We need a robot vacuum with rotating mops, plus a charging dock, for flats with hard floors and a few low rugs. We sell it under our own brand and a contract maker builds it, 200,000 a year. Shelf price is 299 dollars, so it has to leave the factory for about 110. The maker is a small-appliance moulder and assembler. Their moulds run plain slides but no lifters or unscrewing cores, and the line is people with electric screwdrivers.

It has to get under furniture with 110 mm of room, turn on the spot between chair legs 420 mm apart (soft bristles may brush them), and weigh no more than 4.2 kg dry so that one hand can carry it. It finds its way in the dark, stays off the stairs and gets over 20 mm door sills. Suction should be at least 6,000 Pa, with room for 350 ml of dust and 250 ml of water. On at least one side it should mop to within 10 mm of the skirting. Wet pads must stay off rugs with a 5 mm pile. People must be able to clear hair from everything that turns on the floor, except the drive wheels, without tools.

Keep to 14.4 V, which our service centres are set up for, and 75 W on the rating plate. We want 2.5 hours on a charge at the quiet setting, and a full battery again overnight, say 8 hours. The dock should stay within 150 x 150 mm of floor and 110 mm of height, and take the two-pole C7 mains cords that we stock for each country.

## Design

## What the floor asks of it

At 3.74 kg the robot weighs 3.74 × 9.81 = 37 N, and 40 N with a full tank, about 19 N on each drive wheel. The hardest moment is a sill. A 70 mm wheel on the edge of a 20 mm step has a lever of √(35² − 15²) = 32 mm, so it needs 19 N × 32 mm = 0.61 N m.

Energy sets the battery: 14.4 V × 5.2 Ah = 75 Wh, which over 2.5 h allows 30 W on average. That is eight 18650 cells, 137 x 38 x 38 mm and 400 g.

## Fitting it under a sofa and between chair legs

A round body, 350 mm across, can turn in place. The drive wheels stand on its middle line, the caster in front and the two 133 mm pads behind. The battery lies across the front, between caster well and roller. The bin fills the middle, and the tank sits on a shelf over the pads.

| Question | Chosen | Alternative | Why it loses |
|---|---|---|---|
| Finding its way | Lidar | Camera | Needs light |
| Lidar's height | Sunk through the deck; top at 97 mm | Standing on the deck | 76 + 37.5 for the unit + 3.5 for the cap = 117 mm |
| Mopping at the wall | Right pad swings out 51° | Pad fixed in its outer place | Its far edge lies 220 mm from the centre: a 440 mm turning circle |
| Keeping the caster down | Two steel weights, 325 g | None | Tips back with a full tank |
| Gearing | One 51:1 train, used five times | Five bought gear motors | Costs more than moulded gears at this volume |

The weights follow from the tank. I estimate the dry centre of mass 19 mm ahead of the axle, which puts 37 × 19/142.5 = 4.9 N on the caster. A full tank takes off 2.5 N and the wet, lifted pads 0.4 N, leaving 2 N. The weights supply 2.9 N of the original load, so without them the nose would rise.

## One gear train for five jobs

Stages of 10:40, 11:40 and 10:35 give 51:1 for both wheels, both pads and the side brush. They share the motor pinion, first gear and second gear, so at least a million of each are made a year. Every mesh in this train is nylon on acetal. The last stage of wheels and pads carries the most, so its faces are 5 and 4.7 mm wide, with rounded roots. The roller's own train has an idler between two acetal gears; it is nylon too, as acetal wears on acetal.

| Axis | Needs | Gets |
|---|---|---|
| Wheel | 0.61 N m on a 20 mm step | 0.3 rated, 0.65 peak; 86 rpm, 0.32 m/s |
| Pad spin | about 3 N × 47 mm mean radius at friction 1 = 0.14 N m | 0.22 rated; 180 rpm |
| Pad lift | about 5 N × 14 mm finger = 0.07 N m, briefly | 0.06 rated, 0.16 peak |
| Pad swing | about 20 N × 14.2 mm ÷ (52/12) = 0.07 N m | 0.06 rated, 0.16 peak |
| Roller | hair and rug drag, to be tested | 0.045 N m; 1,200 rpm |
| Side brush | bristle drag, to be tested | 0.037 N m; 137 rpm |

The spring forces are estimates. At rest the lift and swing motors must hold them too; if tests show their gearboxes creeping back, they need a catch. A wheel overhangs its bronze bush, which therefore carries 19 × 22.3/14.5 = 29 N of weight. On 8 x 6 mm that is 0.6 MPa, which is light.

Each wheel hangs on a sprung arm that drops 29.5°. A light switch reports the drop at 22°, and four cliff sensors watch for stairs.

## Wet pads: down, up and out

A spring inside a sliding hexagon presses each pad down, and a small gear motor raises it 7 mm. A spring also swings the right arm out; its motor only draws it in, through a dog. A knock folds the arm back without loading that motor's gears. The pad can't lift while it is out, so it must come in before a rug. That takes 51° × 52/12 ÷ 180°/s = 1.2 s, or 0.39 m at full speed; the carpet sensor is only 0.19 m ahead of the pad, so the robot must stop first.

## Dust, air and hair

The roller throws dirt through a 60 x 16 mm throat into the bin. Air goes on through the filter, duct and fan, and out at the rear slots. Roller and guard float together by 5° upward.

Two latches, pinched 2.7 mm each, free the guard and then the roller. The caster's roller snaps out, the side brush pulls off an O-ring, and the pads hang on magnets.

## What each piece is made of

Most walls are 1.8 to 3.4 mm thick, and taller ones have 0.6° of draft. In plastic, screws form their own threads, so no mould unscrews. Slides, or windows beneath the catches, form the barbs.

| Pieces | Material | Process |
|---|---|---|
| Chassis, bottom cover, lid, bin, tank, dock | ABS | Injection moulding |
| Bumper, turret cap, which take knocks | PC-ABS | Injection moulding |
| Windows | PC | Injection moulding |
| Gear cases, pressed-on pinions, second gears, roller idler, caster fork | PA6 | Injection moulding |
| Other gears, caster roller, pad sockets | Acetal | Injection moulding |
| Tyres, roller fins | TPU | Moulded over their cores |
| Tank plug, grommets, key strip | Silicone | Pressed |
| Boot | Natural rubber | Pressed |
| Blade, flap; seals; pads | Natural rubber; foam; felt | Die-cut |
| Charging plates; dock contacts | Brass; phosphor bronze | Stamped, nickel plated |
| Caster stem | Steel C10C | Cold headed, zinc plated |
| Counterweights | Steel S235 | Sawn, drilled, zinc plated |

Bought in are the motors, lidar, 7,000 Pa fan, twin-outlet pump, battery, filter, sensors and an enclosed 20 V, 1 A supply with a C8 inlet. That supply is small enough to stand inside the dock's tower.

## Wires and water past moving parts

The main board lies flat at the front with sockets round its edge. Cables pass the wheel housings and the bin well to the rear, and hang slack where they reach wheel arms, roller housing and swing arm. The right pad's hose has a bow behind the fan that pays out as the arm swings. Hoses stay behind and below the main board.

## Building and opening it

Gearboxes are built on the bench and set into the chassis, mostly from above. The main board follows, and everything on the chassis is plugged in. The top frame arrives with keys, lidar and switches, whose leads are plugged in through two hatches. Then come rear wall, bin, tank, lid, front panel and bumper; the battery and bottom cover close it. To change the battery, the pads and side brush are pulled off by hand and five cover screws undone. A wheel module comes out upward, so that is workshop work.

## Against the brief

- **110 mm furniture:** met, 97 mm.
- **420 mm gap:** met with the right pad in. Apart from the side brush's soft bristles, the stowed pads reach furthest: 2 × (122.9 + 66.5) = 379 mm.
- **4.2 kg dry:** met, 3.74 kg.
- **Finding its way in the dark; stairs:** to be tested. Lidar and infrared sensors need no room light.
- **20 mm sills:** missed for square ones. The caster's axle is only 13 mm up and the bumper strip 16 mm. Bevelled sills are to be tested. Square ones would take a higher nose, more wheel torque (0.65 N m is only 7% over the need) and a caster over 2 × 20 = 40 mm across, in room that the battery and obstacle sensor now fill, so before release the buyer must say whether bevelled sills will do.
- **6,000 Pa:** to be tested at the mouth; the fan is rated at 7,000. Held back for the 75 W plate, it gets 55 − 9 = 46 W and gives about 7,000 × (46/55)^(2/3) = 6,200 Pa, so the test must be run at that limit. With only 3% in hand, a shortfall would take a more efficient fan.
- **350 ml dust:** met, 92 cm² × 5.3 cm less 58 ml for the filter and 17 for the finger wells = about 410 ml.
- **250 ml water:** met, 215 cm² × 1.46 cm = about 310 ml. At 5 ml a minute that lasts an hour, well short of a full run.
- **10 mm from the skirting:** met on the right with the body at the wall: the pad reaches 175.5 mm, the body 175. The left pad stays in.
- **5 mm pile:** to be tested. The pad rises 7 mm and can tilt only until its holder's rim meets the underside, 0.7 mm above, so its low edge should stay over 5 mm up; wet felt may sag.
- **Hair without tools:** met by layout; the hand forces are to be tested. The caster's fork stays on its stem; if hair winds round that, the stem must be made to pull out.
- **14.4 V:** met.
- **75 W:** met by a limit in the software. With the fan's full 55 W the robot would take 14.4 V × 5.8 A = 84 W, so the fan is held to 46 W and the whole to 84 − 9 = 75 W.
- **2.5 h:** to be tested; it needs the 30 W average, and the quiet setting's loads must still be summed.
- **8 h charge:** to be tested; 5.2 Ah ÷ 0.9 A = 5.8 h, plus the slow finish.
- **Dock size and cord:** met, 130 x 126 x 92.7 mm, with a C8 inlet for the C7 cord.
- **200,000 a year:** served by moulded, stamped and die-cut pieces.
- **A line with electric screwdrivers:** missed in part. Tank, lid hinges, latch keeper and brush tufts are welded, dock contacts staked, and pins, pinions and bushes pressed, so the maker must add welders and presses or have these groups made outside.
- **110 dollars:** not costed; the parts list must be priced before release. The shared gears, brushed wheel motors and small bought supply serve it.

Two more weak spots are mine. The caster keeps only 2 N with a full tank, which holds the nose down with 2 × 142.5 = 285 N mm. Hard starts, or hard stops in reverse, could lift it, so the software must hold both to 0.5 m/s². Even with all the weight at the very top, that takes only 4.05 kg × 0.5 m/s² × 97 mm = 196 N mm. A 20 mm sill under the caster tips the body about the wheels' axle, 35 mm up, which can take up to 40 N × (97 − 35) mm × 20/142.5 = 348 N mm, so the height of the centre of mass must be worked out and, if need be, the weights enlarged. The roller drive must be greased and tested for wear.

design.py (build123d, millimetres) builds the pieces and their assembly, and ends with product, the parts list, where each made piece names the folder of its shop programs. Its other words: bodies: what moves as one, the first standing still; joins: how the copies of a body hold; joints: a tree, each at 0 in the pose drawn; stops: copies that meet at the end of a range; couples: gears, screws, belts and cables; followers: pushed along until they touch; rolls: how it runs on the floor; springs: their two ends; cables: drawn only; order: each copy with the way it comes from, and how far; show: about six seconds of the product at work; along: threaded on before the wire is fixed; bends: pressed aside as the other moves; limbs: a latch, tab or flap that bends as part of its piece; yearly: how many are made in a year; spec: the ratings, loads, sizes and flows of such a product; drives: what moves each axis. Part 1 of 5:

FILE: design.py
"""Round robot vacuum with two spinning, lifting mop pads, standing at its charging dock.

+y is forward, +x the robot's right, and the origin lies on the floor under the body's centre.
"""
from functools import cache
from math import acos, asin, atan2, ceil, cos, degrees, hypot, pi, radians, sin, tan

from build123d import *


def polar(r, angle, at=(0, 0)):
    return (at[0] + r * cos(radians(angle)), at[1] + r * sin(radians(angle)))


def pair(*points):
    """Each point on the right, then on the left."""
    return [(s * x, y) for x, y in points for s in SIDES]


SIDES = (1, -1)
DRAFT, PIN_DRAFT = 0.6, 0.7
LEAN = tan(radians(DRAFT))
PLATE, WALL, THIN = 3, 2, 1.8
PILOT_S, PILOT_PC, CLEAR_S, BOSS_S = 1.7, 1.95, 2.4, 5.6  # for ST2.2 screws; the wider pilot in PC-ABS
PILOT_L, CLEAR_L, BOSS_L = 2.3, 3.2, 6.6  # for ST2.9 screws

# Body
BODY_R, HEIGHT, SKIN = 175, 97, 2.8
BELLY_Z, FLOOR_Z, SHELF_Z, DECK_Z, TOP_Z = 11, 18, 55, 73, 81
FLOOR_TOP, SHELF_TOP, DECK_TOP, LID_Z = FLOOR_Z + PLATE, SHELF_Z + WALL, DECK_Z + PLATE, TOP_Z - PLATE
LEDGE_Z, LEDGE_TOP, RIM_Z = 76.2, 77.8, 80.6
FRONT_R, REAR_R, DECK_R, LID_R, LID_RIB_R = 166, 171.9, 167.4, 164.5, 162
GAP_Y, TANK_Y, STEP_Y = -12.5, -73, -70.6
BELLY_R, BELLY_T, BELLY_SLOPE, PAD_ROOM_R = 150, 2.8, 0.18, 68.5
SEAM, SEAM_GAP = [(111, 61), (124, 49)], 1
VENT_Z, VENT_PITCH, VENT_H, VENT_ROWS = 27, 4.1, 1.6, 7
VENT_ARCS = [(-53.8, -24.8), (-78.5, -54.9)]  # on the right, and mirrored on the left
SPEAKER_ANGLE, SPEAKER_Z, SPEAKER_R, GRILLE = -14.3, 39, 169, (8, 15, 21, 21, 15, 8)
COVER_SCREWS = pair((74, 116), (138, -54.5)) + [(0, -166)]
DECK_POSTS = pair((26, 111), (140, -65), (89, 86))  # the first four are also the top frame's pilots
WALL_ANGLES = (-30, -82, -98, -150)
WALL_POSTS = [polar(166, a) for a in WALL_ANGLES]
PANEL_HOOKS, PANEL_HOOK_W, PANEL_CATCH_Z, PANEL_BARB = pair((69, 66), (122, 66)), 8, 66, 0.6
NOSE_HOOKS, NOSE_HOOK_ARC, NOSE_R, SKIRT_Z, HATCH = (81, 99), 2.8, LID_RIB_R + 0.2, 61, (20, 57, 137)  # the panel's front hooks; the hatch over the board's plugs
HINGE_X, HINGE_Y, HINGE_Z, HINGE_W, HINGE_T, HINGE_R, LID_OPEN = 96, 70, 76, 26, 3.8, 10.4, 96
HINGE_PIN, HINGE_PIN_L, HINGE_TAIL, GUSSET_W = 3.7, 4, 18.5, 14
LID_MAGNETS, LID_MAGNET_D, LID_MAGNET_T, LID_MAGNET_TOP = pair((135, -52)), 6, 2, 77.7
KEY_Y, KEY_L, KEY_W, KEY_PITCH, KEY_BOARD_Z, KEY_SCREW_X, KEY_SWITCH_H = 124, 61, 16, 20, 69.1, 38, 5.1
LABEL = (-50, 50, 65.5, 98)
PORT_X, PORT_Y, PORT_L, PORT_W = 75, -23, 33, 22
KEEL = (-44.5, 44.5, -75, -22)

# Bumper
BUMP, BUMPER_END, STRIP_Z, STRIP_TOP = 4, -1, 16, 17.7
STRIP_ANGLES, BUMPER_BOSS_Z = (4.6, 34, 62), 28
STRIP_CLEAR = 2.8  # coarse holes under the screws' heads, as strip and bumper shrink differently
STRIP_SCREWS = pair(*[polar(170.2, a) for a in STRIP_ANGLES])
GUIDE_PEG, STRIP_PEGS, STRIP_TONGUE, PEG_D = (0, 163), pair((99, 125)), (161, 4), 4
ROCK = degrees(asin(BUMP / 2 / STRIP_PEGS[0][0]))  # about the guide peg, with one side pushed right in
STRIP_NOTCHES, STRIP_RECESS = [(6.5, 14.5), (39, 44), (65.5, 76), (104, 114.5), (165.5, 173.5)], 0.6
WINDOW_W, WINDOW_Z, WINDOW_H = 158, 46, 30
OVAL_ANGLE, OVAL_Z, OVAL_W, OVAL_H = 16, 48, 36, 20
BUMP_SPRING_X, BUMP_SPRING_Y, BUMP_SPRING_Z, BUMP_SPRING_L, BUMP_SPRING_D = 96, 119, 68, 18, 7
SWITCH_TIP, SWITCH_BEAM = 15, 12.5  # from a slotted switch's screw to the tips of its fork, and to its beam
FLAG_X, BUMP_SWITCH_Y, BUMP_SWITCH_Z = 118, 96, 68
FLAG_Y = BUMP_SWITCH_Y + SWITCH_BEAM + BUMP / 2  # the flag cuts the beam at half of the travel

# Turret and lidar
LIDAR_AT, CAP_HALF, RECESS_HALF, CAP_SKIRT_Z, CAP_POSTS = (0, 62), 37, 42.5, 87.5, (90, 210, 330)
CAP_SCREWS, CAP_BOSS_D, CAP_BOSS_Z, CAP_BUMP = [polar(41.2, a) for a in (45, 135, 225, 315)], 4.8, 70, 2
CAP_SPRING_AT, CAP_SPIGOT_L, CAP_FLAG_L, CAP_SWITCH_AT, CAP_SWITCH_Z = (37.5, -19), 5, 2.8, (0, 112), 70
CAP_FLAG_Y = CAP_SWITCH_AT[1] - LIDAR_AT[1] - SWITCH_BEAM + CAP_BUMP / 2 - CAP_FLAG_L  # the flag leaves the beam at half of the travel
LIDAR_SCREWS, LIDAR_POST_Z = [polar(41.2, a) for a in (70, 110, 250, 290)], 69
HEAD_R, PULLEY_X, PULLEY_R, BELT_Z, BELT_D = 31, 48, 4, 72, 2

# Sensors, contacts, battery and main board
CLIFFS = [(x, y, degrees(atan2(y, x)) - 90) for x, y in pair((52, 148), (155.8, 24.3))]
CLIFF_L, CLIFF_W, SENSOR_Z, SENSOR_TOP = 19, 8.6, 16.4, 28
CARPET_AT, CARPET_D = (32.2, 151.8), 13
LASER_POSTS, LASER_Z, WALL_SENSOR_AT, WALL_SENSOR_Z, SENSOR_H = pair((14, 151)), 44, (153, 40), 42, 12.5
PLATES, PLATE_W, PLATE_T, PLATE_Z, PLATE_CORNER, PEDESTAL_W = pair((40, 126.5)), 16, 0.5, 11.3, 1.5, 23
PLATE_TAB, PLATE_NECK, PLATE_FOLD = 6, THIN - 2 * PLATE_T, 2.5
PLATE_LEG = PLATE_NECK + 0.75 * pi * PLATE_T + PLATE_FOLD
PACK_L, PACK_W, PACK_Y, PACK_Z, BAY_Z, PACK_LEAD = 137, 38, 82.5, 13.8, 53.2, (-65.5, 68.5)
WEIGHTS, WEIGHT_L, WEIGHT_W, WEIGHT_H, WEIGHT_Z, WEIGHT_HOLE = pair((41, 127.5)), 28, 25, 30, 23.5, 3.5
BOARD, BOARD_Z, BOARD_T, BOARD_POSTS = (-82, 82, 77, 140), 57.5, 1.6, pair((78, 84), (55, 111))

# Caster
CASTER_AT, CASTER_WELL_D, CASTER_ROOF_Z, CASTER_TOWER_Z, CASTER_SNAP_Z = (0, 133), 49, 36, 44, 51
FORK_R, FORK_ROOF_Z, TRAIL, CASTER_D, CASTER_W, STEM_D, AXLE_HOLE_D = 22.5, 27, 9.5, 26, 20, 4, 3
AXLE_L, STEM_NECK_D, STEM_NECK_L = 28, 3.2, 1.8
AXLE_THROAT = 2.8  # the neck of the axle's seats, whose cheeks are stiff

# One spur train, 51:1, serves wheels, pads and side brush: (module, pinion, wheel) from the motor on
STAGES, SHIFT, BACKLASH = [(0.6, 10, 40), (0.7, 11, 40), (0.8, 10, 35)], 0.3, 0.06
CENTRES = [m * (a + b) / 2 for m, a, b in STAGES]
SECOND_X, FIRST_X, MOTOR_X = CENTRES[2], CENTRES[2] + CENTRES[1], sum(CENTRES)
CASE_R, CASE_H, BOX_H, ROOM_R = 17, 10.5, 12.5, 15.3
LOW, HIGH, FACE = 2.3, 6.4, 3.8  # where the two planes of gears begin, and their width
AXLE_FACE, MOP_FACE, ROOT_R, GEAR_WEB = 5, 4.7, 0.25, 2
SECOND_Z, NARROW_FACE = 8, 2.3  # the second wheel passes 0.7 over the axle gear, and over the mop gear when the pad's spring has lifted that
CASE_SCREWS = [(x, s * 15.4) for x in (9, 33) for s in SIDES]
PIN_D, PIN_L, PIN_Z, STUB_D, MOTOR_SCREW_Y, MOTOR_BOSS_D, PINION_L = 2, 12, 0.7, 5, 8.5, 6, 4
PIN_SEAT_D = PIN_D - 0.02

# Drive wheels
WHEEL_X, WHEEL_D, WHEEL_W, RIM_D, TREAD, BLOCKS, ARM_X, DROP = 120, 70, 20, 60, 2, 14, 130.8, 29.5
AXLE_Z, AXLE_HEX, WEB_Z = WHEEL_D / 2, 6.5, -6.5
WELL_X0, WELL_X1, WELL_Y0, WELL_Y1, WELL_STEP = 108.6, 146, -39.5, 47.5, (136, -18.5)
HOOD_Z, HOOD_Y, EAR_Z, HOOD_EARS = 55.2, 70.8, 27, [(100.5, -33), (141, -31), (136, 76.5)]
JOURNAL_D, TRUNNION_D, LEVER_L, LEVER_W, LEVER_T = 27.6, 7, 29, 7, 4
WHEEL_SPRING_L, WHEEL_SPRING_D = 66, 6.5
LEVER_X = ARM_X + CASE_H + LEVER_T / 2
VANE_R, VANE_ANGLE = 31, 33.5  # it leaves the drop switch's beam at 22 of the arm's 29.5 degrees
DROP_SWITCH_AT, DROP_SWITCH_EAR = (ARM_X + CASE_H + WALL / 2, MOTOR_X + 5.85), 10.5
WHEEL_MOTOR_L, ENCODER_L, BUSH_L = 27, 6.5, 6

# Side brush
BRUSH_AT, BRUSH_R, BRUSH_ANGLE, BRUSH_HUB_D, DISH_R, DISH_Z = (116, 95), 60.5, 96, 28, 44, 14
BRUSH_BOX_Z, BRUSH_BOX_ANGLE, BRUSH_TOWER, BRUSH_BUSH_L, BRUSH_HEX, BRUSH_HEX_END, BRUSH_SHAFT_L = 41, 146, 23.5, 5, 4.2, 29.5, 33.2
RING_Z, RING_BORE, RING_CORD, RING_GROOVE = 31, 2, 1.5, 1.9  # the O-ring that holds the brush on

# Roller
ROLLER_Y, ROLLER_D, ROLLER_X0, ROLLER_X1, CORE_D, FINS, FIN_TWIST = 36, 36, -78.5, 85.5, 20, 5, 50
ROLLER_Z, ROLLER_HEX, ARCH_R, FIN_APEX = ROLLER_D / 2, 6.5, 21, 11
GUARD, GUARD_Z, MOUTH, LATCH_X, CATCH_X = (-105, 105, -3, 59.5), 5, (-82, 89.5, 19, 50.5), (50.5, -42.5), (56, -50)
LATCH_Y, LATCH_L, LATCH_W, LATCH_TRAVEL = 6.2, 33, 12, 2.7
LATCH_TOP, LATCH_TAIL, LATCH_POST, LATCH_NOSE, LATCH_SPRING_L, LATCH_SPRING_D, CATCH_BARB = 9.9, 18, (18.5, 21), 2, 14, 3, 0.8
FLANGE_Z, FLANGE_Y0, FLANGE_Y1, ARCH_X0, ARCH_X1 = 11.5, 3, 57.8, -81.5, 95.5
FLOAT_X, FLOAT_Y, FLOAT_Z, FLOAT_PIN, FLOAT, FLOAT_SINK = 97.5, -20, 16.5, 4, 5, 1
THROAT_X, THROAT_Z0, THROAT_Z1 = 30, 31, 47
IDLER_TEETH, ROLLER_TEETH = 17, 18
IDLER_X = STAGES[1][0] * (IDLER_TEETH + ROLLER_TEETH) / 2
ROLLER_FIRST_X = IDLER_X + STAGES[1][0] * (IDLER_TEETH + STAGES[1][1]) / 2
ROLLER_MOTOR_X = ROLLER_FIRST_X + CENTRES[0]
ROLLER_SCREWS = [(17, 15.5), (17, -15.5), (48, 0)]

# Mops
PADS, PAD_D, PAD_T, PAD_HUB_D, HOLDER_D, HOLDER_Z, LIFT, TUFTS = pair((65.5, -104)), 133, 5, 36, 126, 5.5, 7, 72
MOP_ANGLE, MOP_Z, SWING, FOOT_Z, FOOT_TOP, SLEEVE_D, NOZZLE_AT = 58.6, 40.5, 51, 21.4, 23, 17.6, (4, 21.5)
SOCKET_D, SOCKET_HEX, SOCKET_WEB_Z, COLLAR_Z, MAGNET_Z, PAD_SPRING_L, PAD_SPRING_D = 14.6, 9.6, 18.5, 30.8, 15.5, 24, 5.8
MAGNET_D, MAGNET_LIP, KEEPER_D, KEEPER_T, PAD_SINK, FINGER_PARKED = 9, 1, 7, 0.5, 1.3, -7  # the pad can follow the floor so far down
FINGER_AT, FINGER_L, FINGER_W = (21, -4.5, 28), 14, 5.6
SECTOR_TEETH, SWING_TEETH, SWING_MOTOR_ANGLE, SWING_MOTOR_Z = 52, 12, -8, 49.5  # module 1
PIVOT = polar(MOTOR_X, MOP_ANGLE, PADS[0])
SWING_MOTOR_AT = polar((SECTOR_TEETH + SWING_TEETH) / 2, SWING_MOTOR_ANGLE, PIVOT)
SWING_PEG, SWING_PEG_D, SWING_SPRING_Z, SWING_SPRING_ANGLE, SWING_SINK = (14.2, -12), 5, 59, 104, 0.8  # radius and bearing from the pivot
SWING_SPRING_L, SWING_SPRING_D = 66, 7.5

# Bin, air and water
BIN, BIN_Z, BIN_TOP, BIN_LID_Z, BIN_CATCH_Z, LUG_W = [(80, 4), (80, -34), (62, -62)], 21.3, 75, 76.4, 63, 12
BIN_HINGE_X, BIN_HINGE_Y, KNUCKLE_R, BIN_LID_OPEN = 50, BIN[2][1] - 2.8, 2.3, 104
BIN_MAGNET_AT, BIN_MAGNET_Z, HALL_AT, HALL_Z, HALL_T = (60, -7), 71, (60, 10.5), 69, 3
FILTER_L, FILTER_H, FILTER_T, OUTLET_X, OUTLET_Z0, OUTLET_Z1 = 96, 50, 10, 32, 27, 47
DUCT_X, DUCT_Y0, DUCT_Y1, DUCT_Z, DUCT_HOOD_Z = 38, -150, -63.4, 29.5, 53
FAN_AT, FAN_Z, FAN_FEET = (0, -114), 31.5, [(32, -84), (-32, -84), (-30, -143.5)]
MUFFLER, MUFFLER_AT = (36, 26, 4), (22, -160.7, 37)  # foam on a baffle, clear of the fan's outlet
PUMP_ANGLE, PUMP_R, PUMP_EAR, VALVE_AT, FILLER_AT = 226, 156, 25, (-58, -148), (100, -102)
PUMP_PORTS = {"in": (25, -7, 32), "right": (25, -7, 49), "left": (16, 1.5, 44)}  # the tips of its spigots
TANK_T, TANK_SKIRT, DIRECTOR, TANK_PEGS, TANK_PEG_L = 2.2, 1, 0.3, pair((130, -84)), 7

# Dock
DOCK_W, DOCK_L, DOCK_H, DOCK_Y0, DOCK_Y1, DOCK_CORNER = 130, 126, 92.7, 176, 231, 16
DOCK_WINDOW_Y, DOCK_WINDOW_Z, INLET_Y, INLET_Z = 199, 14, 204, 14
DOCK_WALL, TONGUE_X, TONGUE_Z, BASE_Z, DOCK_POSTS, DOCK_FEET = 3.4, 53, 8.5, 1, pair((52, 218), (46, 188)), pair((36, 221), (40, 114))
DOCK_BOARD, DOCK_BOARD_Y, DOCK_PEGS, BASE_TOP = (-30, 30, 24, 87), 191, pair((40, 111.5)), 3.4
SUPPLY, SUPPLY_H = (-26, 44, 194.5, 218.5), 39
CONTACT_W, CONTACT_T, CONTACT_Z, CONTACT_Y, CONTACT_TAIL, CONTACT_BEND = 10, 0.3, 3.6, 166, 16, 20

# The gearboxes' frames: origin on the output axis, x toward the motor, z from the case's floor to its cover
ARMS = [Plane((s * ARM_X, 0, AXLE_Z), (0, 1, 0), (s, 0, 0)) for s in SIDES]
MOP_FLOORS = [Plane((*at, 0), (*polar(1, a), 0), (0, 0, 1)) for at, a in zip(PADS, (MOP_ANGLE, 180 - MOP_ANGLE))]
MOPS = [plane.offset(MOP_Z) for plane in MOP_FLOORS]
BRUSH_BOX = Plane((*BRUSH_AT, BRUSH_BOX_Z), (*polar(1, BRUSH_BOX_ANGLE), 0), (0, 0, -1))
ROLLER_BOX = Plane((ARCH_X0, ROLLER_Y, ROLLER_Z), (0, 0, 1), (-1, 0, 0))
PUMP = Plane((*polar(PUMP_R, PUMP_ANGLE), 0), (*polar(1, PUMP_ANGLE + 90), 0), (0, 0, 1))
TRAINS = [*ARMS, *MOPS, BRUSH_BOX]


def spot(plane, x=0, y=0, z=0):
    return tuple(plane.from_local_coords((x, y, z)))


def plan(plane, *points):
    return [spot(plane, *p)[:2] for p in points]


def upright(angle):
    """Sketch plane whose normal points outward at this bearing, with y up."""
    return Plane((0, 0, 0), (*polar(1, angle + 90), 0), (*polar(1, angle), 0))


def skin_r(z):
    """Radius of the side wall, which leans in by the draft."""
    return BODY_R - (z - FLOOR_Z) * LEAN


# ---------------------------------------------------------------- sketches and features


def discs(d, *at):
    with BuildSketch() as s:
        with Locations(*(at or [(0, 0)])):
            Circle(d / 2)
    return s.sketch


def rings(d, bore, *at):
    return discs(d, *at) - discs(bore, *at)


def rect(x0, x1, y0, y1, r=0):
    with BuildSketch() as s:
        with Locations(((x0 + x1) / 2, (y0 + y1) / 2)):
            RectangleRounded(abs(x1 - x0), abs(y1 - y0), r) if r else Rectangle(abs(x1 - x0), abs(y1 - y0))
    return s.sketch


def tiles(w, h, *at, r=0):
    return merged(rect(x - w / 2, x + w / 2, y - h / 2, y + h / 2, r) for x, y in at or [(0, 0)])


def poly(*points, r=0):
    if sum(a[0] * b[1] - a[1] * b[0] for a, b in zip(points, points[1:] + points[:1])) < 0:
        points = points[::-1]
    with BuildSketch() as s:
        Polygon(*points, align=None)
        if r:
            fillet(s.vertices(), r)
    return s.sketch


def slot(a, b, w):
    with BuildSketch() as s:
        with Locations(((a[0] + b[0]) / 2, (a[1] + b[1]) / 2)):
            SlotCenterToCenter(hypot(b[0] - a[0], b[1] - a[1]), w, rotation=degrees(atan2(b[1] - a[1], b[0] - a[0])))
    return s.sketch


def hexagon(flats):
    with BuildSketch() as s:
        RegularPolygon(flats / 2, 6, major_radius=False)
    return s.sketch


def sector(r0, r1, a0, a1, at=(0, 0)):
    with BuildSketch() as s:
        with BuildLine():
            CenterArc(at, r1, a0, a1 - a0)
            CenterArc(at, r0, a0, a1 - a0)
            for a in (a0, a1):
                Line(polar(r0, a, at), polar(r1, a, at))
        make_face()
    return s.sketch


def arc_slot(r, w, a0, a1, at):
    with BuildSketch() as s:
        with BuildLine():
            arc = CenterArc(at, r, a0, a1 - a0, mode=Mode.PRIVATE)
        SlotArc(arc, w)
    return s.sketch


def hull(x0, r0, x1, r1):
    """Two circles on the x axis and their outer tangents."""
    a = degrees(acos((r0 - r1) / (x1 - x0)))
    with BuildSketch() as s:
        with BuildLine():
            CenterArc((x0, 0), r0, a, 360 - 2 * a)
            CenterArc((x1, 0), r1, -a, 2 * a)
            for side in SIDES:
                Line(polar(r0, side * a, (x0, 0)), polar(r1, side * a, (x1, 0)))
        make_face()
    return s.sketch


def squircle(half):
    """The turret's outline: four flat arcs and four corner arcs."""
    flat, corner = 16, 6
    join = degrees(atan2(corner, corner + flat))
    with BuildSketch() as s:
        with BuildLine():
            for a in range(0, 360, 90):
                CenterArc(polar(-flat, a), half + flat, a - join, 2 * join)
                CenterArc(polar(hypot(corner, corner), a + 45), half + flat - hypot(corner + flat, corner), a + join, 90 - 2 * join)
        make_face()
    return s.sketch


def teeth(module, count, shift, gap_behind=False, root_r=0):
    """Involute wheel, 20 degrees, with a tooth on +x or with a gap on -x."""
    alpha = radians(20)
    base, root, tip = (module * v for v in (count / 2 * cos(alpha), count / 2 - 1.25 + shift, count / 2 + 1 + shift))
    half = lambda r: degrees((pi / 2 + 2 * shift * tan(alpha) - BACKLASH / module) / count + tan(alpha) - alpha - tan(t := acos(min(base / r, 1))) + t)
    foot, pitch = max(base, root), 360 / count
    radii = (foot, foot + 0.4 * (tip - foot), tip)
    edges = []
    for k in range(count):
        a = k * pitch + (180 + pitch / 2) * gap_behind
        for side in SIDES:
            edges.append(Edge.make_three_point_arc(*[polar(r, a + side * half(r)) for r in radii]))
            if foot > root:
                edges.append(Edge.make_line(polar(root, a + side * half(foot)), polar(foot, a + side * half(foot))))
        edges.append(Edge.make_line(polar(tip, a - half(tip)), polar(tip, a + half(tip))))
        edges.append(Edge.make_line(polar(root, a + half(foot)), polar(root, a + pitch - half(foot))))
    face = Face(Wire(edges))
    if root_r:
        face = face.fillet_2d(root_r, [v for v in face.vertices() if hypot(v.X, v.Y) < root + 0.01])
    return Sketch([face if face.normal_at().Z > 0 else -face])


def merged(sketches):
    first, *rest = sketches
    return first + rest if rest else first


def both(sketch):
    """A sketch and its mirror image on the left."""
    return sketch + [-face for face in sketch.mirror(Plane.YZ).faces()]


def prism(sketch, z0, z1, draft=None, on=Plane.XY):
    """The sketch drawn from z0 to z1 along the plane's normal. Walls over 3 high lean in on the way."""
    draft = DRAFT * (abs(z1 - z0) > 3.01) if draft is None else draft
    way, solids = Vector(0, 0, 1 if z1 > z0 else -1), []
    for face in sketch.faces():
        solid = Solid.extrude(face.moved(Pos(0, 0, z0)), way * abs(z1 - z0))
        if draft:
            walls = [f for f in solid.faces() if abs(f.normal_at().Z) < 0.5]
            solid = solid.draft(walls, Plane((0, 0, z0), z_dir=way), draft)
        solids.append(solid.moved(on.location))
    return Part(solids)


def pad(sketch, z0, z1, draft=None, on=Plane.XY):
    add(prism(sketch, z0, z1, draft, on))


def pocket(sketch, z0, z1, draft=None, on=Plane.XY):
    add(prism(sketch, z0, z1, draft, on), mode=Mode.SUBTRACT)


def holes(d, points, z0, z1, on=Plane.XY):
    pocket(discs(d, *points), z0, z1, 0, on)


def cored(d, points, z0, z1):
    """Deep moulded holes, d across at their mouth z0."""
    pocket(discs(d, *points), z0, z1, PIN_DRAFT)


def lead_in(sketch, mouth, depth):
    """Flares a hole toward its mouth; depth is signed, from the mouth into the hole."""
    pocket(sketch, mouth + depth, mouth, -35)


def seat(d, mouth, floor, land=2.9):
    """A seat on the z axis for a pressed bush or bearing: a tapered lead-in, then a straight land."""
    knee = floor + land * (1 if mouth > floor else -1)
    pocket(discs(d), knee, mouth, -PIN_DRAFT)
    pocket(discs(d), knee, floor, 0)
    lead_in(discs(d), mouth, 0.6 if floor > mouth else -0.6)


def spun(profile, a0=0, a1=360, at=(0, 0)):
    """An (r, z) profile revolved about a vertical axis."""
    face = (Plane.XZ * (profile if isinstance(profile, Sketch) else poly(*profile))).faces()[0]
    return Solid.revolve(face.rotate(Axis.Z, a0), a1 - a0, Axis.Z).moved(Pos(*at))


def posts(points, z0, z1, d, pilot, depth):
    """Screw posts on a wall at z0. Tall ones are cored out through that wall."""
    way, high = (1 if z1 > z0 else -1), abs(z1 - z0)
    pad(discs(d + 2 * high * LEAN, *points), z0, z1)
    cored(pilot, points, z1, z1 - way * depth)
    if high > depth + 4:
        pocket(discs(d - 2.8 + 2 * (high - depth) * LEAN, *points), z0 - way * PLATE, z1 - way * (depth + 1.5))


# ---------------------------------------------------------------- body


def floor_outline():
    """Short of the bumper in front, out to the rear wall behind; notched where the bumper's screws travel."""
    outline = discs(2 * FRONT_R) + (discs(2 * REAR_R) & rect(-200, 200, -200, GAP_Y))
    sway = lambda y: (GUIDE_PEG[1] - y) * radians(ROCK)
    return outline - both(merged(rect(x - 3.4 - sway(y), x + 8, y - BUMP - 5, y + 5, 3.3) for x, y in STRIP_SCREWS[::2]))


def bin_outline(grow=0):
    (x0, y0), (x1, y1), (x2, y2) = BIN
    outline = poly((x0, y0), (x1, y1), (x2, y2), (-x2, y2), (-x1, y1), (-x0, y0), r=6)
    return Sketch([Face(outline.faces()[0].outer_wire().offset_2d(grow))]) if grow else outline


def cliff_slots(grow=0):
    half = (CLIFF_L - CLIFF_W) / 2
    return merged(slot(polar(-half, a, (x, y)), polar(half, a, (x, y)), CLIFF_W + 2 * grow) for x, y, a in CLIFFS)


def mop_openings():
    """Where the pad sleeves and nozzles pass the underside: arcs on the right, holes on the left."""
    lag, reach = degrees(atan2(NOZZLE_AT[1], MOTOR_X - NOZZLE_AT[0])), hypot(NOZZLE_AT[1], MOTOR_X - NOZZLE_AT[0])
    start = MOP_ANGLE + 180
    right = arc_slot(MOTOR_X, SLEEVE_D + 0.8, start, start + SWING, PIVOT) + arc_slot(reach, 5, start - lag, start, PIVOT)
    return right + discs(SLEEVE_D + 0.4, PADS[1]) + discs(5, *plan(MOP_FLOORS[1], NOZZLE_AT))


def gap_walls():
    return both(sector(FRONT_R - 2.3, FRONT_R, -8, 1))


FRONT_WALLS = {34: [(13, 21)], 42: [(65, 115)], 57: [(48, 58.5), (122, 140), (157, 171)]}  # height: arcs
LUG_Z = SHELF_Z - 2.2
DROP_SCREWS = pair((DROP_SWITCH_AT[0] - DROP_SWITCH_EAR, DROP_SWITCH_AT[1]))
LEFT_MOP_SCREWS = plan(MOP_FLOORS[1], CASE_SCREWS[0], CASE_SCREWS[3])
SWING_HOOK = polar(SWING_PEG_D / 2, SWING_SPRING_ANGLE, polar(*SWING_PEG, PIVOT))
SWING_ANCHOR = polar(SWING_SPRING_L, SWING_SPRING_ANGLE, SWING_HOOK)
PUMP_POSTS = plan(PUMP, (PUMP_EAR, 0), (-PUMP_EAR, 0))
SWING_POCKET = Pos(*SWING_MOTOR_AT) * Rot(0, 0, MOP_ANGLE + SWING)


def front_ribs():
    """Tie the front posts to the battery bay and to each other."""
    deck, (side, front) = DECK_POSTS[0], BOARD_POSTS[::2]
    ties = [(deck, (deck[0], PACK_Y)), (front, (front[0], PACK_Y)), (deck, front), (side, (PACK_L / 2, side[1]))]
    return both(merged(slot(a, b, 2.6) for a, b in ties))


def make_chassis():
    bay = lambda g, rear: rect(-PACK_L / 2 - g, PACK_L / 2 + g, PACK_Y - PACK_W / 2 - rear, PACK_Y + PACK_W / 2 + g, g + 1)
    front_y = BIN[0][1] + 2.5
    with BuildPart() as p:
        pad(floor_outline(), FLOOR_Z, FLOOR_TOP)
        pocket((discs(2 * REAR_R - 24) & rect(-200, 200, -200, TANK_Y)) - discs(10, *LEFT_MOP_SCREWS), FLOOR_Z, FLOOR_TOP - THIN)
        pad(front_ribs(), FLOOR_TOP, 50)
        # Walls behind the bumper
        pad(gap_walls(), FLOOR_Z + 1, 36)
        for top, arcs in FRONT_WALLS.items():
            pad(merged(sector(FRONT_R - 3, FRONT_R - 0.3, *arc) for arc in arcs), FLOOR_TOP, top)
        # Battery bay, caster well and the pedestals of the charging plates
        pad(bay(3.3, 3), FLOOR_TOP, BAY_Z + WALL)
        pocket(bay(1, 1), FLOOR_Z, BAY_Z)
        pad(discs(CASTER_WELL_D + 2 * WALL, CASTER_AT), FLOOR_TOP, CASTER_ROOF_Z + WALL)
        pocket(discs(CASTER_WELL_D, CASTER_AT), FLOOR_Z, CASTER_ROOF_Z)
        pad(discs(9, CASTER_AT), CASTER_ROOF_Z + WALL, CASTER_TOWER_Z)
        pad(discs(6.8, CASTER_AT), CASTER_TOWER_Z, CASTER_SNAP_Z)
        pocket(discs(STEM_D + 0.05, CASTER_AT), CASTER_SNAP_Z - STEM_NECK_L + 0.2, CASTER_ROOF_Z, -DRAFT)
        holes(STEM_NECK_D + 0.1, [CASTER_AT], CASTER_TOWER_Z, CASTER_SNAP_Z)
        lead_in(discs(STEM_NECK_D + 0.1, CASTER_AT), CASTER_SNAP_Z, -0.5)
        pocket(tiles(9, 1.4, CASTER_AT) + tiles(1.4, 9, CASTER_AT), CASTER_SNAP_Z, CASTER_TOWER_Z)
        pad(tiles(PEDESTAL_W, PEDESTAL_W, *PLATES, r=4), FLOOR_Z, PLATE_Z + PLATE_T)
        pocket(tiles(PEDESTAL_W - 3.6, PEDESTAL_W - 3, *PLATES, r=2), FLOOR_TOP, PLATE_Z + PLATE_T + THIN)
        pocket(tiles(PLATE_TAB + 0.2, 1.2, *[(x, y + s * (PLATE_W / 2 + 0.45)) for x, y in PLATES for s in SIDES]), PLATE_Z, 15, 0)
        # Seats of the counterweights, with room under them for the wires of the plates
        for x, y in WEIGHTS:
            pad(tiles(1.6, WEIGHT_W, (x - 12.4, y - 1), (x + 12.4, y - 1)), FLOOR_TOP, WEIGHT_Z)
            pad(tiles(WEIGHT_L - 8, 1.6, (x, y - WEIGHT_W / 2 - 0.9)), FLOOR_TOP, WEIGHT_Z + 4)
        posts(WEIGHTS, PLATE_Z + PLATE_T + THIN, WEIGHT_Z, BOSS_L, PILOT_L, 9)
        # The exhaust's baffle; the bin well, notched for boot, fan duct and the bin's hinges; the anchor of the swing arm's spring
        pad(tiles(MUFFLER[0], 2.4, (MUFFLER_AT[0], MUFFLER_AT[1] - 1)), FLOOR_TOP, MUFFLER_AT[2] + MUFFLER[1] / 2)
        pad(bin_outline(2.5) - bin_outline(0.2), FLOOR_TOP, DECK_Z)
        pocket(poly((-37, 24), (37, 24), (38, 75), (-38, 75)), 0, -10, 0, Plane.XZ)
        pocket(poly((-DUCT_X - 0.3, FLOOR_TOP), (DUCT_X + 0.3, FLOOR_TOP), (DUCT_X + 1, 75), (-DUCT_X - 1, 75)), 58, 68, 0, Plane.XZ)
        pocket(tiles(2 * BIN_HINGE_X + 17, 8, (0, BIN[2][1])), DECK_Z, BIN_CATCH_Z)
        anchor = Pos(*SWING_ANCHOR) * Rot(0, 0, SWING_SPRING_ANGLE)
        pad(anchor * rect(-0.35, 2.9, -4.4, 9), FLOOR_TOP, SWING_SPRING_Z + 4)
        pocket(anchor * rect(-1, 4, -0.8, 0.8), SWING_SPRING_Z + 4, SWING_SPRING_Z)
        # Lower halves of the wheel arms' pivots
        pad(both(rect(WELL_X0 - 2.4, WELL_X0 - 0.2, MOTOR_X - 16.5, MOTOR_X + 16.5) + rect(WELL_X1, WELL_X1 + WALL, MOTOR_X - 6.5, MOTOR_X + 6.5)), FLOOR_TOP, AXLE_Z)
        for s in SIDES:
            holes(JOURNAL_D + 0.4, [(MOTOR_X, AXLE_Z)], s * (WELL_X0 - 3), s * WELL_X0, Plane.YZ)
            holes(TRUNNION_D + 0.3, [(MOTOR_X, AXLE_Z)], s * (WELL_X1 - 1), s * (WELL_X1 + 3), Plane.YZ)
        # Saddles of the roller housing's pins, open toward the bottom cover
        pad(tiles(3, 9, *pair((FLOAT_X + 5, FLOAT_Y))), FLOOR_Z, FLOAT_Z - 1.4)
        for s in SIDES:
            pocket(slot((FLOAT_Y, FLOAT_Z), (FLOAT_Y, 10), FLOAT_PIN + 0.3), s * (FLOAT_X + 3), s * (FLOAT_X + 7), 0, Plane.YZ)
        # Speaker cradle, swing motor pocket, pegs of the bumper strip, seats of the mop feet
        pad(Rot(0, 0, SPEAKER_ANGLE) * rect(SPEAKER_R - 3, SPEAKER_R, -16, 16), FLOOR_TOP, SPEAKER_Z)
        for d, depth in ((SPEAKER_D + 0.1, SPEAKER_RIM_H + 0.5), (SPEAKER_D - 2 * SPEAKER_RIM, 4)):
            holes(d, [(0, SPEAKER_Z)], SPEAKER_R - depth, SPEAKER_R + 1, upright(SPEAKER_ANGLE))
        pad(SWING_POCKET * (tiles(16, 14, r=1) - tiles(12.1, 10.1) - rect(-9, 0, -2.5, 2.5)), FLOOR_TOP, SWING_MOTOR_Z - 2)
        pad(SWING_POCKET * tiles(2.4, 2.4, *pair((5.9, 5.1), (5.9, -5.1))), FLOOR_TOP, SWING_MOTOR_Z - N20_GEARS)
        pad(discs(PEG_D, GUIDE_PEG, *STRIP_PEGS), FLOOR_Z, STRIP_Z)
        pad(discs(13, PIVOT) + discs(6, *LEFT_MOP_SCREWS), FLOOR_TOP, FOOT_Z)
        # Screw posts
        posts(DECK_POSTS, FLOOR_TOP, DECK_Z, BOSS_L, PILOT_L, 9)
        posts(BOARD_POSTS, FLOOR_TOP, BOARD_Z, BOSS_L, PILOT_L, 9)
        posts(WALL_POSTS, FLOOR_TOP, LUG_Z, BOSS_S + 0.4, PILOT_S, 7)
        posts(pair(*HOOD_EARS) + PUMP_POSTS, FLOOR_TOP, EAR_Z, BOSS_L, PILOT_L, 8)
        posts(FAN_FEET, FLOOR_TOP, DUCT_Z - THIN, BOSS_L, PILOT_L, 7)
        posts(plan(BRUSH_BOX, *CASE_SCREWS), FLOOR_TOP, BRUSH_BOX_Z - BOX_H, BOSS_S, PILOT_S, 8)
        posts(LASER_POSTS, CASTER_ROOF_Z + WALL, LASER_Z, BOSS_S, PILOT_S, 7.1)
        posts([WALL_SENSOR_AT], FLOOR_TOP, WALL_SENSOR_Z, BOSS_S, PILOT_S, 8)
        pad(discs(BOSS_L, *COVER_SCREWS), FLOOR_TOP, 28)
        cored(PILOT_L, COVER_SCREWS, FLOOR_Z, 26.5)
        # Openings in the floor
        wheels = rect(WELL_X0, ARM_X + 1, WELL_Y0, MOTOR_X + 7) + rect(ARM_X - 0.8, WELL_X1, WELL_STEP[1] - 1, HOOD_Y - WALL)
        roller = rect(GUARD[0] - 0.6, GUARD[1] + 0.6, front_y, GUARD[3] + 1) + [rect(s * (FLOAT_X - 3.4), s * (FLOAT_X + 3.4), FLOAT_Y - 4, front_y + 1) for s in SIDES]
        sensors = cliff_slots(0.15) + discs(CARPET_D + 0.3, CARPET_AT)
        pocket(both(wheels) + roller + sensors + mop_openings() + discs(15, BRUSH_AT) + discs(8.3, PIVOT, *plan(MOP_FLOORS[1], (MOTOR_X, 0))), FOOT_Z, FLOOR_Z)
        holes(9, [SWING_MOTOR_AT], FLOOR_Z, FLOOR_TOP)  # room for the swing motor's encoder
        holes(CLEAR_S, LEFT_MOP_SCREWS, FLOOR_Z, FOOT_Z)
        pocket(tiles(12, 11, (PACK_LEAD[0] + 2.6, PACK_LEAD[1]), r=1.5), BAY_Z, BAY_Z + WALL)  # lets the battery's plug through
    return p.part


def belly(t):
    """All that lies above the bottom cover's outer face, moved in by t."""
    far, top = 260, 40
    cone = lambda r: BELLY_Z + t + (r - BELLY_R) * BELLY_SLOPE
    recess = FLOOR_Z - THIN + t
    flat = t * BELLY_T / THIN
    with BuildPart() as p:
        add(spun([(0, BELLY_Z + flat), (BELLY_R + (flat - t) / BELLY_SLOPE, BELLY_Z + flat), (BODY_R, cone(BODY_R)), (far, cone(BODY_R)), (far, top), (0, top)]))
        x0, x1, y0, y1 = KEEL
        pad(rect(x0 + t / 2 - 2, x1 - t / 2 + 2, y0, y1 - t / 2 + 2, 8), BELLY_Z + flat + 0.8, BELLY_Z + flat - WALL, 62)
        pads = discs(2 * (PAD_ROOM_R + t), *PADS) + rect(-far, far, -far, -92 + t) + (rect(-22, 22, -100, -63) - discs(28 - 2 * t, (0, -55)))
        pocket(pads, 6, recess, 2)
        pocket(tiles(PORT_L + 2 * t, PORT_W + 2 * t, *pair((PORT_X, PORT_Y)), r=4 + t), BELLY_Z - 1, recess, 2)
        add(spun([(0, 5), (DISH_R + 16, 5 + t), (DISH_R - 8, DISH_Z + t), (0, DISH_Z + t)], at=BRUSH_AT), mode=Mode.SUBTRACT)
        pocket(discs(7.6 + 2 * t, *COVER_SCREWS[:4]), 6, recess)
    return p.part


def make_bottom_cover():
    x0, x1, y0, y1 = GUARD
    with BuildPart() as p:
        pad(floor_outline(), FLOOR_Z, 5, 0)
        add(belly(0), mode=Mode.INTERSECT)
        add(belly(THIN), mode=Mode.SUBTRACT)
        # Reliefs under the arms of wheels and roller housing
        pocket(both(rect(ARM_X - 1, WELL_X1 - 1, WELL_Y1 - 1, WELL_Y1 + 1.5) + rect(FLOAT_X - 1, FLOAT_X + 3.5, FLOAT_Y - 4, 9)), BELLY_Z + THIN, BELLY_Z + BELLY_T + 1)
        # Rim behind the bumper gap, collars that hold the floor sensors, ribs under the roller housing's pins and arms
        pad(both(sector(REAR_R - THIN, REAR_R, -32, -4.5)), 16.2, FLOOR_Z)
        collars = prism(cliff_slots(1.3) + discs(CARPET_D + 2.4, CARPET_AT), 12, SENSOR_Z, 0) & belly(1)
        add(collars)
        pad(tiles(2.4, 3.8, *pair((FLOAT_X + 5, FLOAT_Y))), BELLY_Z + 1, FLOAT_Z - FLOAT_PIN / 2 - 0.15, 0)
        pad(tiles(4, 2, *pair((FLOAT_X, y0 - 2))), BELLY_Z + 1, FLANGE_Z + WALL - (y0 - 1 - FLOAT_Y) * tan(radians(FLOAT_SINK)), 0)
        pocket(rect(*LABEL, 6), BELLY_Z, BELLY_Z + 0.4)
        # Ribs and a step in the two ports, the ramps behind the caster and ahead of the plates, and the collar round the side brush
        pad(tiles(2.2, PORT_W + 1, (PORT_X - 10.5, PORT_Y), (PORT_X + 8.5, PORT_Y)), FLOOR_Z - THIN + 0.5, FLOOR_Z - THIN - 2)
        pocket(tiles(10, PORT_W - 3, (9 - PORT_X, PORT_Y)), FLOOR_Z - THIN, FLOOR_Z - THIN + 0.5)
        add(spun([(0, BELLY_Z - 1), (30.5, BELLY_Z - 1), (19, BELLY_Z + 1.1), (0, BELLY_Z + 1.1)], at=(0, CASTER_AT[1] - 7)), mode=Mode.SUBTRACT)
        pocket(both(poly((27.5, 146.5), (29, 136), (48, 137))), BELLY_Z, BELLY_Z + 0.4)
        pad(discs(BRUSH_HUB_D + 7, BRUSH_AT) & discs(2 * FRONT_R - 0.6), DISH_Z + 0.5, DISH_Z - 1)
        wheels = rect(WELL_X0, WELL_STEP[0], WELL_Y0, WELL_Y1) + rect(WELL_X0, WELL_X1, WELL_STEP[1], WELL_Y1)
        openings = both(wheels) + rect(x0 - 0.6, x1 + 0.6, y0 - 0.6, y1 + 0.8, 12) + discs(CASTER_WELL_D, CASTER_AT) + discs(BRUSH_HUB_D + 4, BRUSH_AT)
        openings += tiles(PEDESTAL_W + 1, PEDESTAL_W + 1, *PLATES, r=4.5) + mop_openings() + discs(5, *LEFT_MOP_SCREWS) + discs(CLEAR_L, *COVER_SCREWS)
        pocket(openings, 5, FLOOR_Z, 0)
        lead_in(tiles(PEDESTAL_W + 1, PEDESTAL_W + 1, *PLATES, r=4.5), BELLY_Z, 1.2)
        pocket(cliff_slots(0.1) + discs(CARPET_D, CARPET_AT), SENSOR_Z, 5, -3)
        lead_in(cliff_slots(0.35), BELLY_Z, 2.8)
    return p.part


def spigot_window():
    """Through it the mould's cavity forms the top of the turret spring's spigot."""
    x, y = LIDAR_AT[0] + CAP_SPRING_AT[0], LIDAR_AT[1] + CAP_SPRING_AT[1] - BUMP_SPRING_L
    return prism(rect(x - 1.8, x + 1.8, y - 0.6, y + CAP_SPIGOT_L + 1), DECK_TOP, BUMP_SPRING_Z, 3)

def make_top_frame():
    about_lidar = lambda points: [(x + LIDAR_AT[0], y + LIDAR_AT[1]) for x, y in points]
    cap_slots = lambda w: merged(slot((x, y), (x, y - CAP_BUMP), w) for x, y in about_lidar(CAP_SCREWS))
    (cap_x, cap_y), = about_lidar([CAP_SPRING_AT])
    seats = pair((BUMP_SPRING_X, BUMP_SPRING_Y))
    with BuildPart() as p:
        pad(discs(2 * DECK_R) & rect(-200, 200, STEP_Y - WALL, 200), DECK_Z, DECK_TOP)
        pad(discs(2 * DECK_R) & rect(-200, 200, -200, STEP_Y), SHELF_Z, SHELF_TOP)
        step = poly((STEP_Y - WALL, SHELF_TOP), (STEP_Y, SHELF_TOP), (STEP_Y + 0.2, DECK_Z), (STEP_Y - WALL + 0.2, DECK_TOP), (STEP_Y - WALL + 0.2, DECK_Z))
        pocket(rect(-200, 200, STEP_Y - WALL - 1, STEP_Y - WALL + 0.2), DECK_Z, DECK_TOP)
        pad(step, -151, 151, 0, Plane.YZ)
        # Reliefs over the lidar's belt, the floating roller motor and the wheel housings
        pocket(Pos(*LIDAR_AT) * hull(0, HEAD_R + 2.5, PULLEY_X, PULLEY_R + 2.5), DECK_Z, DECK_Z + 1.2)
        pocket(rect(-96, -37, 20, 45, 2), DECK_Z, DECK_Z + 0.8)
        pocket(both(rect(WELL_X0 - 3, ARM_X + 3.5, -12, 12, 2)), DECK_Z, DECK_Z + 1.2)
        # Ribs beside the bin
        pad(both(tiles(62, 1.8, (121, -44)) + tiles(1.8, 100, (152, -8))), DECK_Z, DECK_Z - 5)
        # Skirts in the bumper gaps, and the front edge's rib
        pad(gap_walls(), DECK_Z, 36.3)
        pad(sector(NOSE_R, NOSE_R + 2.3, 60, 120) + both(sector(FRONT_R - 2.3, FRONT_R, 4, 38)), DECK_Z, SKIRT_Z)
        # Pilots that go over the chassis' posts; catches of the panel's hooks
        pad(rings(BOSS_L + 3.2, BOSS_L + 0.3, *DECK_POSTS[:4]), DECK_Z, DECK_Z - 2)
        lead_in(discs(BOSS_L + 0.3, *DECK_POSTS[:4]), DECK_Z - 2, 1)
        pad(merged(rect(x - PANEL_HOOK_W / 2, x + PANEL_HOOK_W / 2, y - 2, y - 0.1) for x, y in PANEL_HOOKS), DECK_Z, PANEL_CATCH_Z)
        # The lidar's posts; guides, spring seat and switch of the turret cap
        posts(about_lidar(LIDAR_SCREWS), DECK_Z, LIDAR_POST_Z, BOSS_S, PILOT_S, 5.7)
        pad(cap_slots(CAP_BOSS_D + 3.6), DECK_Z, CAP_BOSS_Z + 0.2)
        pocket(cap_slots(CAP_BOSS_D + 0.4), CAP_BOSS_Z, DECK_TOP, 0)
        rear, z = cap_y - BUMP_SPRING_L, BUMP_SPRING_Z
        pad(rect(cap_x - 4, cap_x + 5.6, rear - WALL, cap_y - 3) - rect(cap_x - 5, cap_x + 3.9, rear, cap_y), DECK_Z, z - 5)
        add(spigot_window(), mode=Mode.SUBTRACT)
        spigot = poly((rear - 1, z - 2.8), (rear + CAP_SPIGOT_L, z - 2.3), (rear + CAP_SPIGOT_L, z + 2.3), (rear - 1, z + 2.8))
        pad(spigot, cap_x - 0.7, cap_x + 0.7, 0, Plane.YZ)
        posts([CAP_SWITCH_AT], DECK_Z, CAP_SWITCH_Z, BOSS_S, PILOT_S, 5.2)
        pocket(rect(cap_x - 1.3, cap_x + 1.3, cap_y - CAP_BUMP - 0.6, cap_y + 4) + rect(-1.3, 1.3, LIDAR_AT[1], LIDAR_AT[1] + CAP_FLAG_Y + 3.5), DECK_Z, DECK_TOP)
        # Seats of the lid's magnets and of the bin's sensor
        pad(discs(LID_MAGNET_D + 3.6, *LID_MAGNETS), DECK_TOP, LID_MAGNET_TOP)
        holes(LID_MAGNET_D + 0.1, LID_MAGNETS, LID_MAGNET_TOP, LID_MAGNET_TOP - LID_MAGNET_T)
        posts([HALL_AT], DECK_Z, HALL_Z, BOSS_S, PILOT_S, 5.7)
        # Seats of the lid's hinges; their tails stop under the deck behind the slots
        reach = HINGE_W / 2 + HINGE_PIN_L + 0.3
        pad(tiles(2 * reach + 3, 7.6, *pair((HINGE_X, HINGE_Y))), DECK_TOP, LID_Z - 0.2)
        for s in SIDES:
            pocket(slot((HINGE_Y, HINGE_Z), (HINGE_Y, TOP_Z), HINGE_PIN), s * (HINGE_X - reach), s * (HINGE_X + reach), 0, Plane.YZ)
        pocket(tiles(HINGE_W + 0.6, 25.6, *pair((HINGE_X, HINGE_Y - 2.5))) + tiles(GUSSET_W + 1, 12, *pair((HINGE_X, HINGE_Y - 19))), DECK_Z, LID_Z, 0)
        # Seats of the drop switches, the bumper springs and the bumper switches
        pad(discs(BOSS_S, *DROP_SCREWS), DECK_TOP, LID_Z - 0.3)
        cored(PILOT_S, DROP_SCREWS, DECK_Z, LID_Z)
        pad(merged(tiles(8, 1.6, *pair((DROP_SWITCH_AT[0] - DROP_SWITCH_EAR + 1, DROP_SWITCH_AT[1] + s * 3.9))) for s in SIDES), DECK_Z, DECK_Z - 1.5)
        pad(merged(rect(x - 5.6, x + 5.6, y - WALL, y + 6) - rect(x - 3.9, x + 3.9, y, y + 7) for x, y in seats), DECK_Z, BUMP_SPRING_Z - 5)
        posts(pair((FLAG_X, BUMP_SWITCH_Y)), DECK_Z, BUMP_SWITCH_Z, BOSS_S, PILOT_S, 7)
        # Keys
        pad(slot((-KEY_L / 2 + 8, KEY_Y), (KEY_L / 2 - 8, KEY_Y), KEY_W + 4.6) - slot((-KEY_L / 2 + 8, KEY_Y), (KEY_L / 2 - 8, KEY_Y), KEY_W + 1.6), DECK_TOP, LID_Z - 1.2)
        pad(discs(BOSS_S, *pair((KEY_SCREW_X, KEY_Y))), DECK_TOP, DECK_TOP + 1.5)
        posts(pair((KEY_SCREW_X, KEY_Y)), DECK_Z, KEY_BOARD_Z + BOARD_T, BOSS_S, PILOT_S, 5.7)
        # Upper bearing of the swing arm, and the keeper of its motor
        pad(discs(10.2, PIVOT) + discs(7, SWING_MOTOR_AT), DECK_Z, SWING_MOTOR_Z + 10.2)
        pad(discs(9.8, PIVOT), SWING_MOTOR_Z + 10.2, MOP_Z + BOX_H + 0.3)
        pocket(discs(6.4, PIVOT), MOP_Z + BOX_H, DECK_Z)
        lead_in(discs(6.4, PIVOT), MOP_Z + BOX_H + 0.3, 0.8)
        pocket(discs(3.8, SWING_MOTOR_AT), DECK_TOP, SWING_MOTOR_Z + 12)
        openings = bin_outline(0.6) + discs(2 * HEAD_R + 6, LIDAR_AT) + tiles(KEY_L - 6, 11, (0, KEY_Y), r=3) + discs(CLEAR_L, *DECK_POSTS)
        openings += tiles(LUG_W + 11, 10, (0, BIN[0][1])) + tiles(15, 11, *pair((BIN_HINGE_X, BIN[2][1])))
        openings += merged(rect(x - PANEL_HOOK_W / 2 - 0.3, x + PANEL_HOOK_W / 2 + 0.3, y - 0.1, y + 3) for x, y in PANEL_HOOKS)
        openings += both(rect(*HATCH, 200, 2)) & discs(2 * NOSE_R)  # the frame's own leads are plugged in through these
        pocket(openings, DECK_Z, DECK_TOP)
        holes(6.4, DECK_POSTS, DECK_TOP, DECK_Z + WALL)
        pocket(discs(7, *WALL_POSTS) + discs(9, VALVE_AT, *TANK_PEGS), SHELF_Z, SHELF_TOP)
        holes(12.3, [VALVE_AT, *TANK_PEGS], SHELF_TOP, SHELF_TOP - 0.8)
    return p.part


def rim_profile(ledge_r):
    """Section of the side wall, with its bead and the ledge that runs in toward the lid."""
    outer = skin_r(RIM_Z - 1)
    return [(BODY_R, FLOOR_Z), (outer, RIM_Z - 1), (outer - 1, RIM_Z), (outer - 2.3, RIM_Z), (outer - 4, LEDGE_TOP), (ledge_r, LEDGE_TOP),
            (ledge_r, LEDGE_Z + 0.2), (skin_r(LEDGE_Z) - SKIN, LEDGE_Z), (BODY_R - SKIN, FLOOR_Z)]


def skin(out, inside, z0=FLOOR_Z, z1=DECK_Z):
    """A layer of the side wall, measured inward from its outer face."""
    return spun([(skin_r(z0) - out, z0), (skin_r(z1) - out, z1), (skin_r(z1) - inside, z1), (skin_r(z0) - inside, z0)])


@cache
def vent(side, a0, a1):
    """One slot about z = 0. Its inner end runs fore and aft, as the mould's slide does."""
    h, (x, y) = VENT_H / 2, polar(BODY_R, a0)
    arc = spun([(170, 0.15 - h), (177, -0.1 - h), (177, h + 0.1), (170, h - 0.15)], *sorted(side * (a + 90) - 90 for a in (a0 - 2, a1)))
    return (arc & prism(poly((side * (x - 0.3), y - 10), (side * (x + 0.3), y + 10), (side * 200, 0), (side * 200, -200)), -2, 2, 0)).solid()


def tank_notch():
    return prism(poly((TANK_Y, SHELF_TOP), (TANK_Y + 0.3, TOP_Z), (-200, TOP_Z), (-200, SHELF_TOP)), -200, 200, 0, Plane.YZ)


def make_rear_wall():
    with BuildPart() as p:
        add(spun(rim_profile(LID_R + 0.7), -180, 0))
        pocket(poly((GAP_Y + 0.35, FLOOR_Z), (GAP_Y - 0.35, TOP_Z), (5, TOP_Z), (5, FLOOR_Z)), -200, 200, 0, Plane.YZ)
        add(tank_notch(), mode=Mode.SUBTRACT)
        pocket(both(poly((BODY_R - 3, GAP_Y + 1), (LID_R, GAP_Y + 1), (LID_R, GAP_Y - 5))), LEDGE_Z, TOP_Z, 0)
        add([vent(s, *arc).moved(Pos(0, 0, VENT_Z + k * VENT_PITCH)) for s in SIDES for arc in VENT_ARCS for k in range(VENT_ROWS)], mode=Mode.SUBTRACT)
        middle, foreshortened = polar(BODY_R, SPEAKER_ANGLE)[1], cos(radians(SPEAKER_ANGLE))
        grille = merged(tiles(length * foreshortened, VENT_H + 0.2, (middle, SPEAKER_Z + (k - 2.5) * VENT_PITCH)) for k, length in enumerate(GRILLE))
        pocket(grille, BODY_R, 160, 1, Plane.YZ)
        pad(merged(sector(161, BODY_R - 1.5, a - 4, a + 4) for a in WALL_ANGLES) & rect(-200, 200, -200, TANK_Y - 2), LUG_Z, SHELF_Z)
        holes(CLEAR_S, WALL_POSTS, LUG_Z, SHELF_Z)
    return p.part


def front_pane(grow=0):
    return tiles(WINDOW_W + 2 * grow, WINDOW_H + 2 * grow, (0, WINDOW_Z), r=12 + grow)


def side_pane(grow=0):
    y, half = polar(BODY_R, OVAL_ANGLE)[1], (OVAL_W * cos(radians(OVAL_ANGLE)) - OVAL_H) / 2
    return slot((y - half, OVAL_Z), (y + half, OVAL_Z), OVAL_H + 2 * grow)


def make_bumper():
    seat = BUMP_SPRING_Y + BUMP_SPRING_L
    with BuildPart() as p:
        add(spun(rim_profile(FRONT_R + 0.5), BUMPER_END, 180 - BUMPER_END))
        pocket(both(poly((BODY_R - 3, -4), (FRONT_R, -4), (FRONT_R, 4))), LEDGE_Z, TOP_Z, 0)
        pocket(front_pane(), 140, 180, 0, upright(90))
        pocket(side_pane(), 150, 180, 0, upright(0))
        # Bosses of the strip, noses of the springs, flags of the switches
        pad(discs(BOSS_S + 0.4, *STRIP_SCREWS), STRIP_TOP, BUMPER_BOSS_Z, -DRAFT)
        cored(PILOT_PC, STRIP_SCREWS, STRIP_TOP, BUMPER_BOSS_Z - 2)
        z = BUMP_SPRING_Z
        nose = poly((144, z - 4.6), (seat, z - 4.4), (seat, z - 2.85), (seat - 4, z - 2.5), (seat - 4, z + 2.5), (seat, z + 2.85), (seat, z + 4.4), (144, z + 4.6))
        flag = poly((126.6, 60), (FLAG_Y, 60.5), (FLAG_Y, 66.5), (126.6, 67))
        for s in SIDES:
            pad(nose, s * (BUMP_SPRING_X - 0.7), s * (BUMP_SPRING_X + 0.7), 0, Plane.YZ)
            pad(flag, s * (FLAG_X - 0.7), s * (FLAG_X + 0.7), 0, Plane.YZ)
    return p.part


def make_bumper_strip():
    """A fork at the nose guides the bumper, which slides back and rocks about that peg; the two side pegs, in wide slots, only end its travel."""
    guide = GUIDE_PEG[1]
    with BuildPart() as p:
        pad(sector(FRONT_R + 1.2, BODY_R - 1.4, 0, 180), STRIP_Z, STRIP_TOP)
        pocket(merged(sector(FRONT_R, FRONT_R + 3.4, *arc) for arc in STRIP_NOTCHES), STRIP_Z, STRIP_Z + STRIP_RECESS)
        # Fork, eyes and the tongues that ride between floor and bottom cover
        eyes = merged(slot((x, y + BUMP / 2), (1.07 * x, 1.07 * y + BUMP / 2), 13) for x, y in STRIP_PEGS)
        tongues = both(slot(STRIP_TONGUE, (BODY_R, STRIP_TONGUE[1]), 7))
        pad((eyes + tongues + rect(-7, 7, guide - 1.3, BODY_R, 1)) & discs(2 * BODY_R - 6), STRIP_Z, STRIP_TOP)
        # Between the screws, a land that bears on the bumper's edge and a rib inside its wall
        ends = [*STRIP_ANGLES, *(180 - a for a in reversed(STRIP_ANGLES))]
        arcs = lambda r: merged(sector(FRONT_R + BUMP + 0.4, r, a + 1.6, b - 1.6) for a, b in zip(ends, ends[1:]))
        pad(arcs(BODY_R - 1.4), STRIP_TOP, FLOOR_Z)
        pad(arcs(BODY_R - SKIN - 0.1), FLOOR_Z, FLOOR_Z + 9)
        slots = tiles(PEG_D + 2.2, PEG_D + BUMP, *[(x, y + BUMP / 2) for x, y in STRIP_PEGS], r=PEG_D / 2) + slot((0, guide - 5), (0, guide + BUMP), PEG_D + 0.3)
        pocket(slots + discs(STRIP_CLEAR, *STRIP_SCREWS), STRIP_Z, STRIP_TOP)
    return p.part


def pane(outline, plane):
    """A window that lies flush in the bumper, with a flange behind the wall."""
    with BuildPart() as p:
        add(skin(0, SKIN + 0.1) & prism(outline(-0.1), 130, 180, 0, plane))
        add(skin(SKIN + 0.03, SKIN + 1.4) & prism(outline(2) - outline(-1.6), 130, 180, 0, plane))
    return p.part


def make_front_window():
    return pane(front_pane, upright(90))


def make_side_window():
    return pane(side_pane, upright(0))


def top_plate(way):
    """Outline of the front panel (way 1) or the lid (way -1), on its side of the stepped seam."""
    (x0, y0), (x1, y1) = SEAM
    side = poly((200, y1), (x1, y1), (x0, y0), (-x0, y0), (-x1, y1), (-200, y1), (-200, 200 * way), (200, 200 * way), r=10)
    return (discs(2 * LID_R) & Pos(0, way * SEAM_GAP / 2) * side) - Pos(*LIDAR_AT) * squircle(RECESS_HALF)


def key_outline(grow=0):
    return slot(((KEY_W - KEY_L) / 2, KEY_Y), ((KEY_L - KEY_W) / 2, KEY_Y), KEY_W + 2 * grow)


def hook(at, catch, way):
    """Side view of one of the panel's hooks: its face stands at at, and its barb points along way."""
    return poly(*[(at + way * out, z) for out, z in ((0, LID_Z), (-1.8, LID_Z), (-1.5, catch - 2.4), (-0.3, catch - 2.4), (PANEL_BARB + 0.1, catch - 0.5), (PANEL_BARB + 0.1, catch - 0.05), (-0.1, catch - 0.05))])
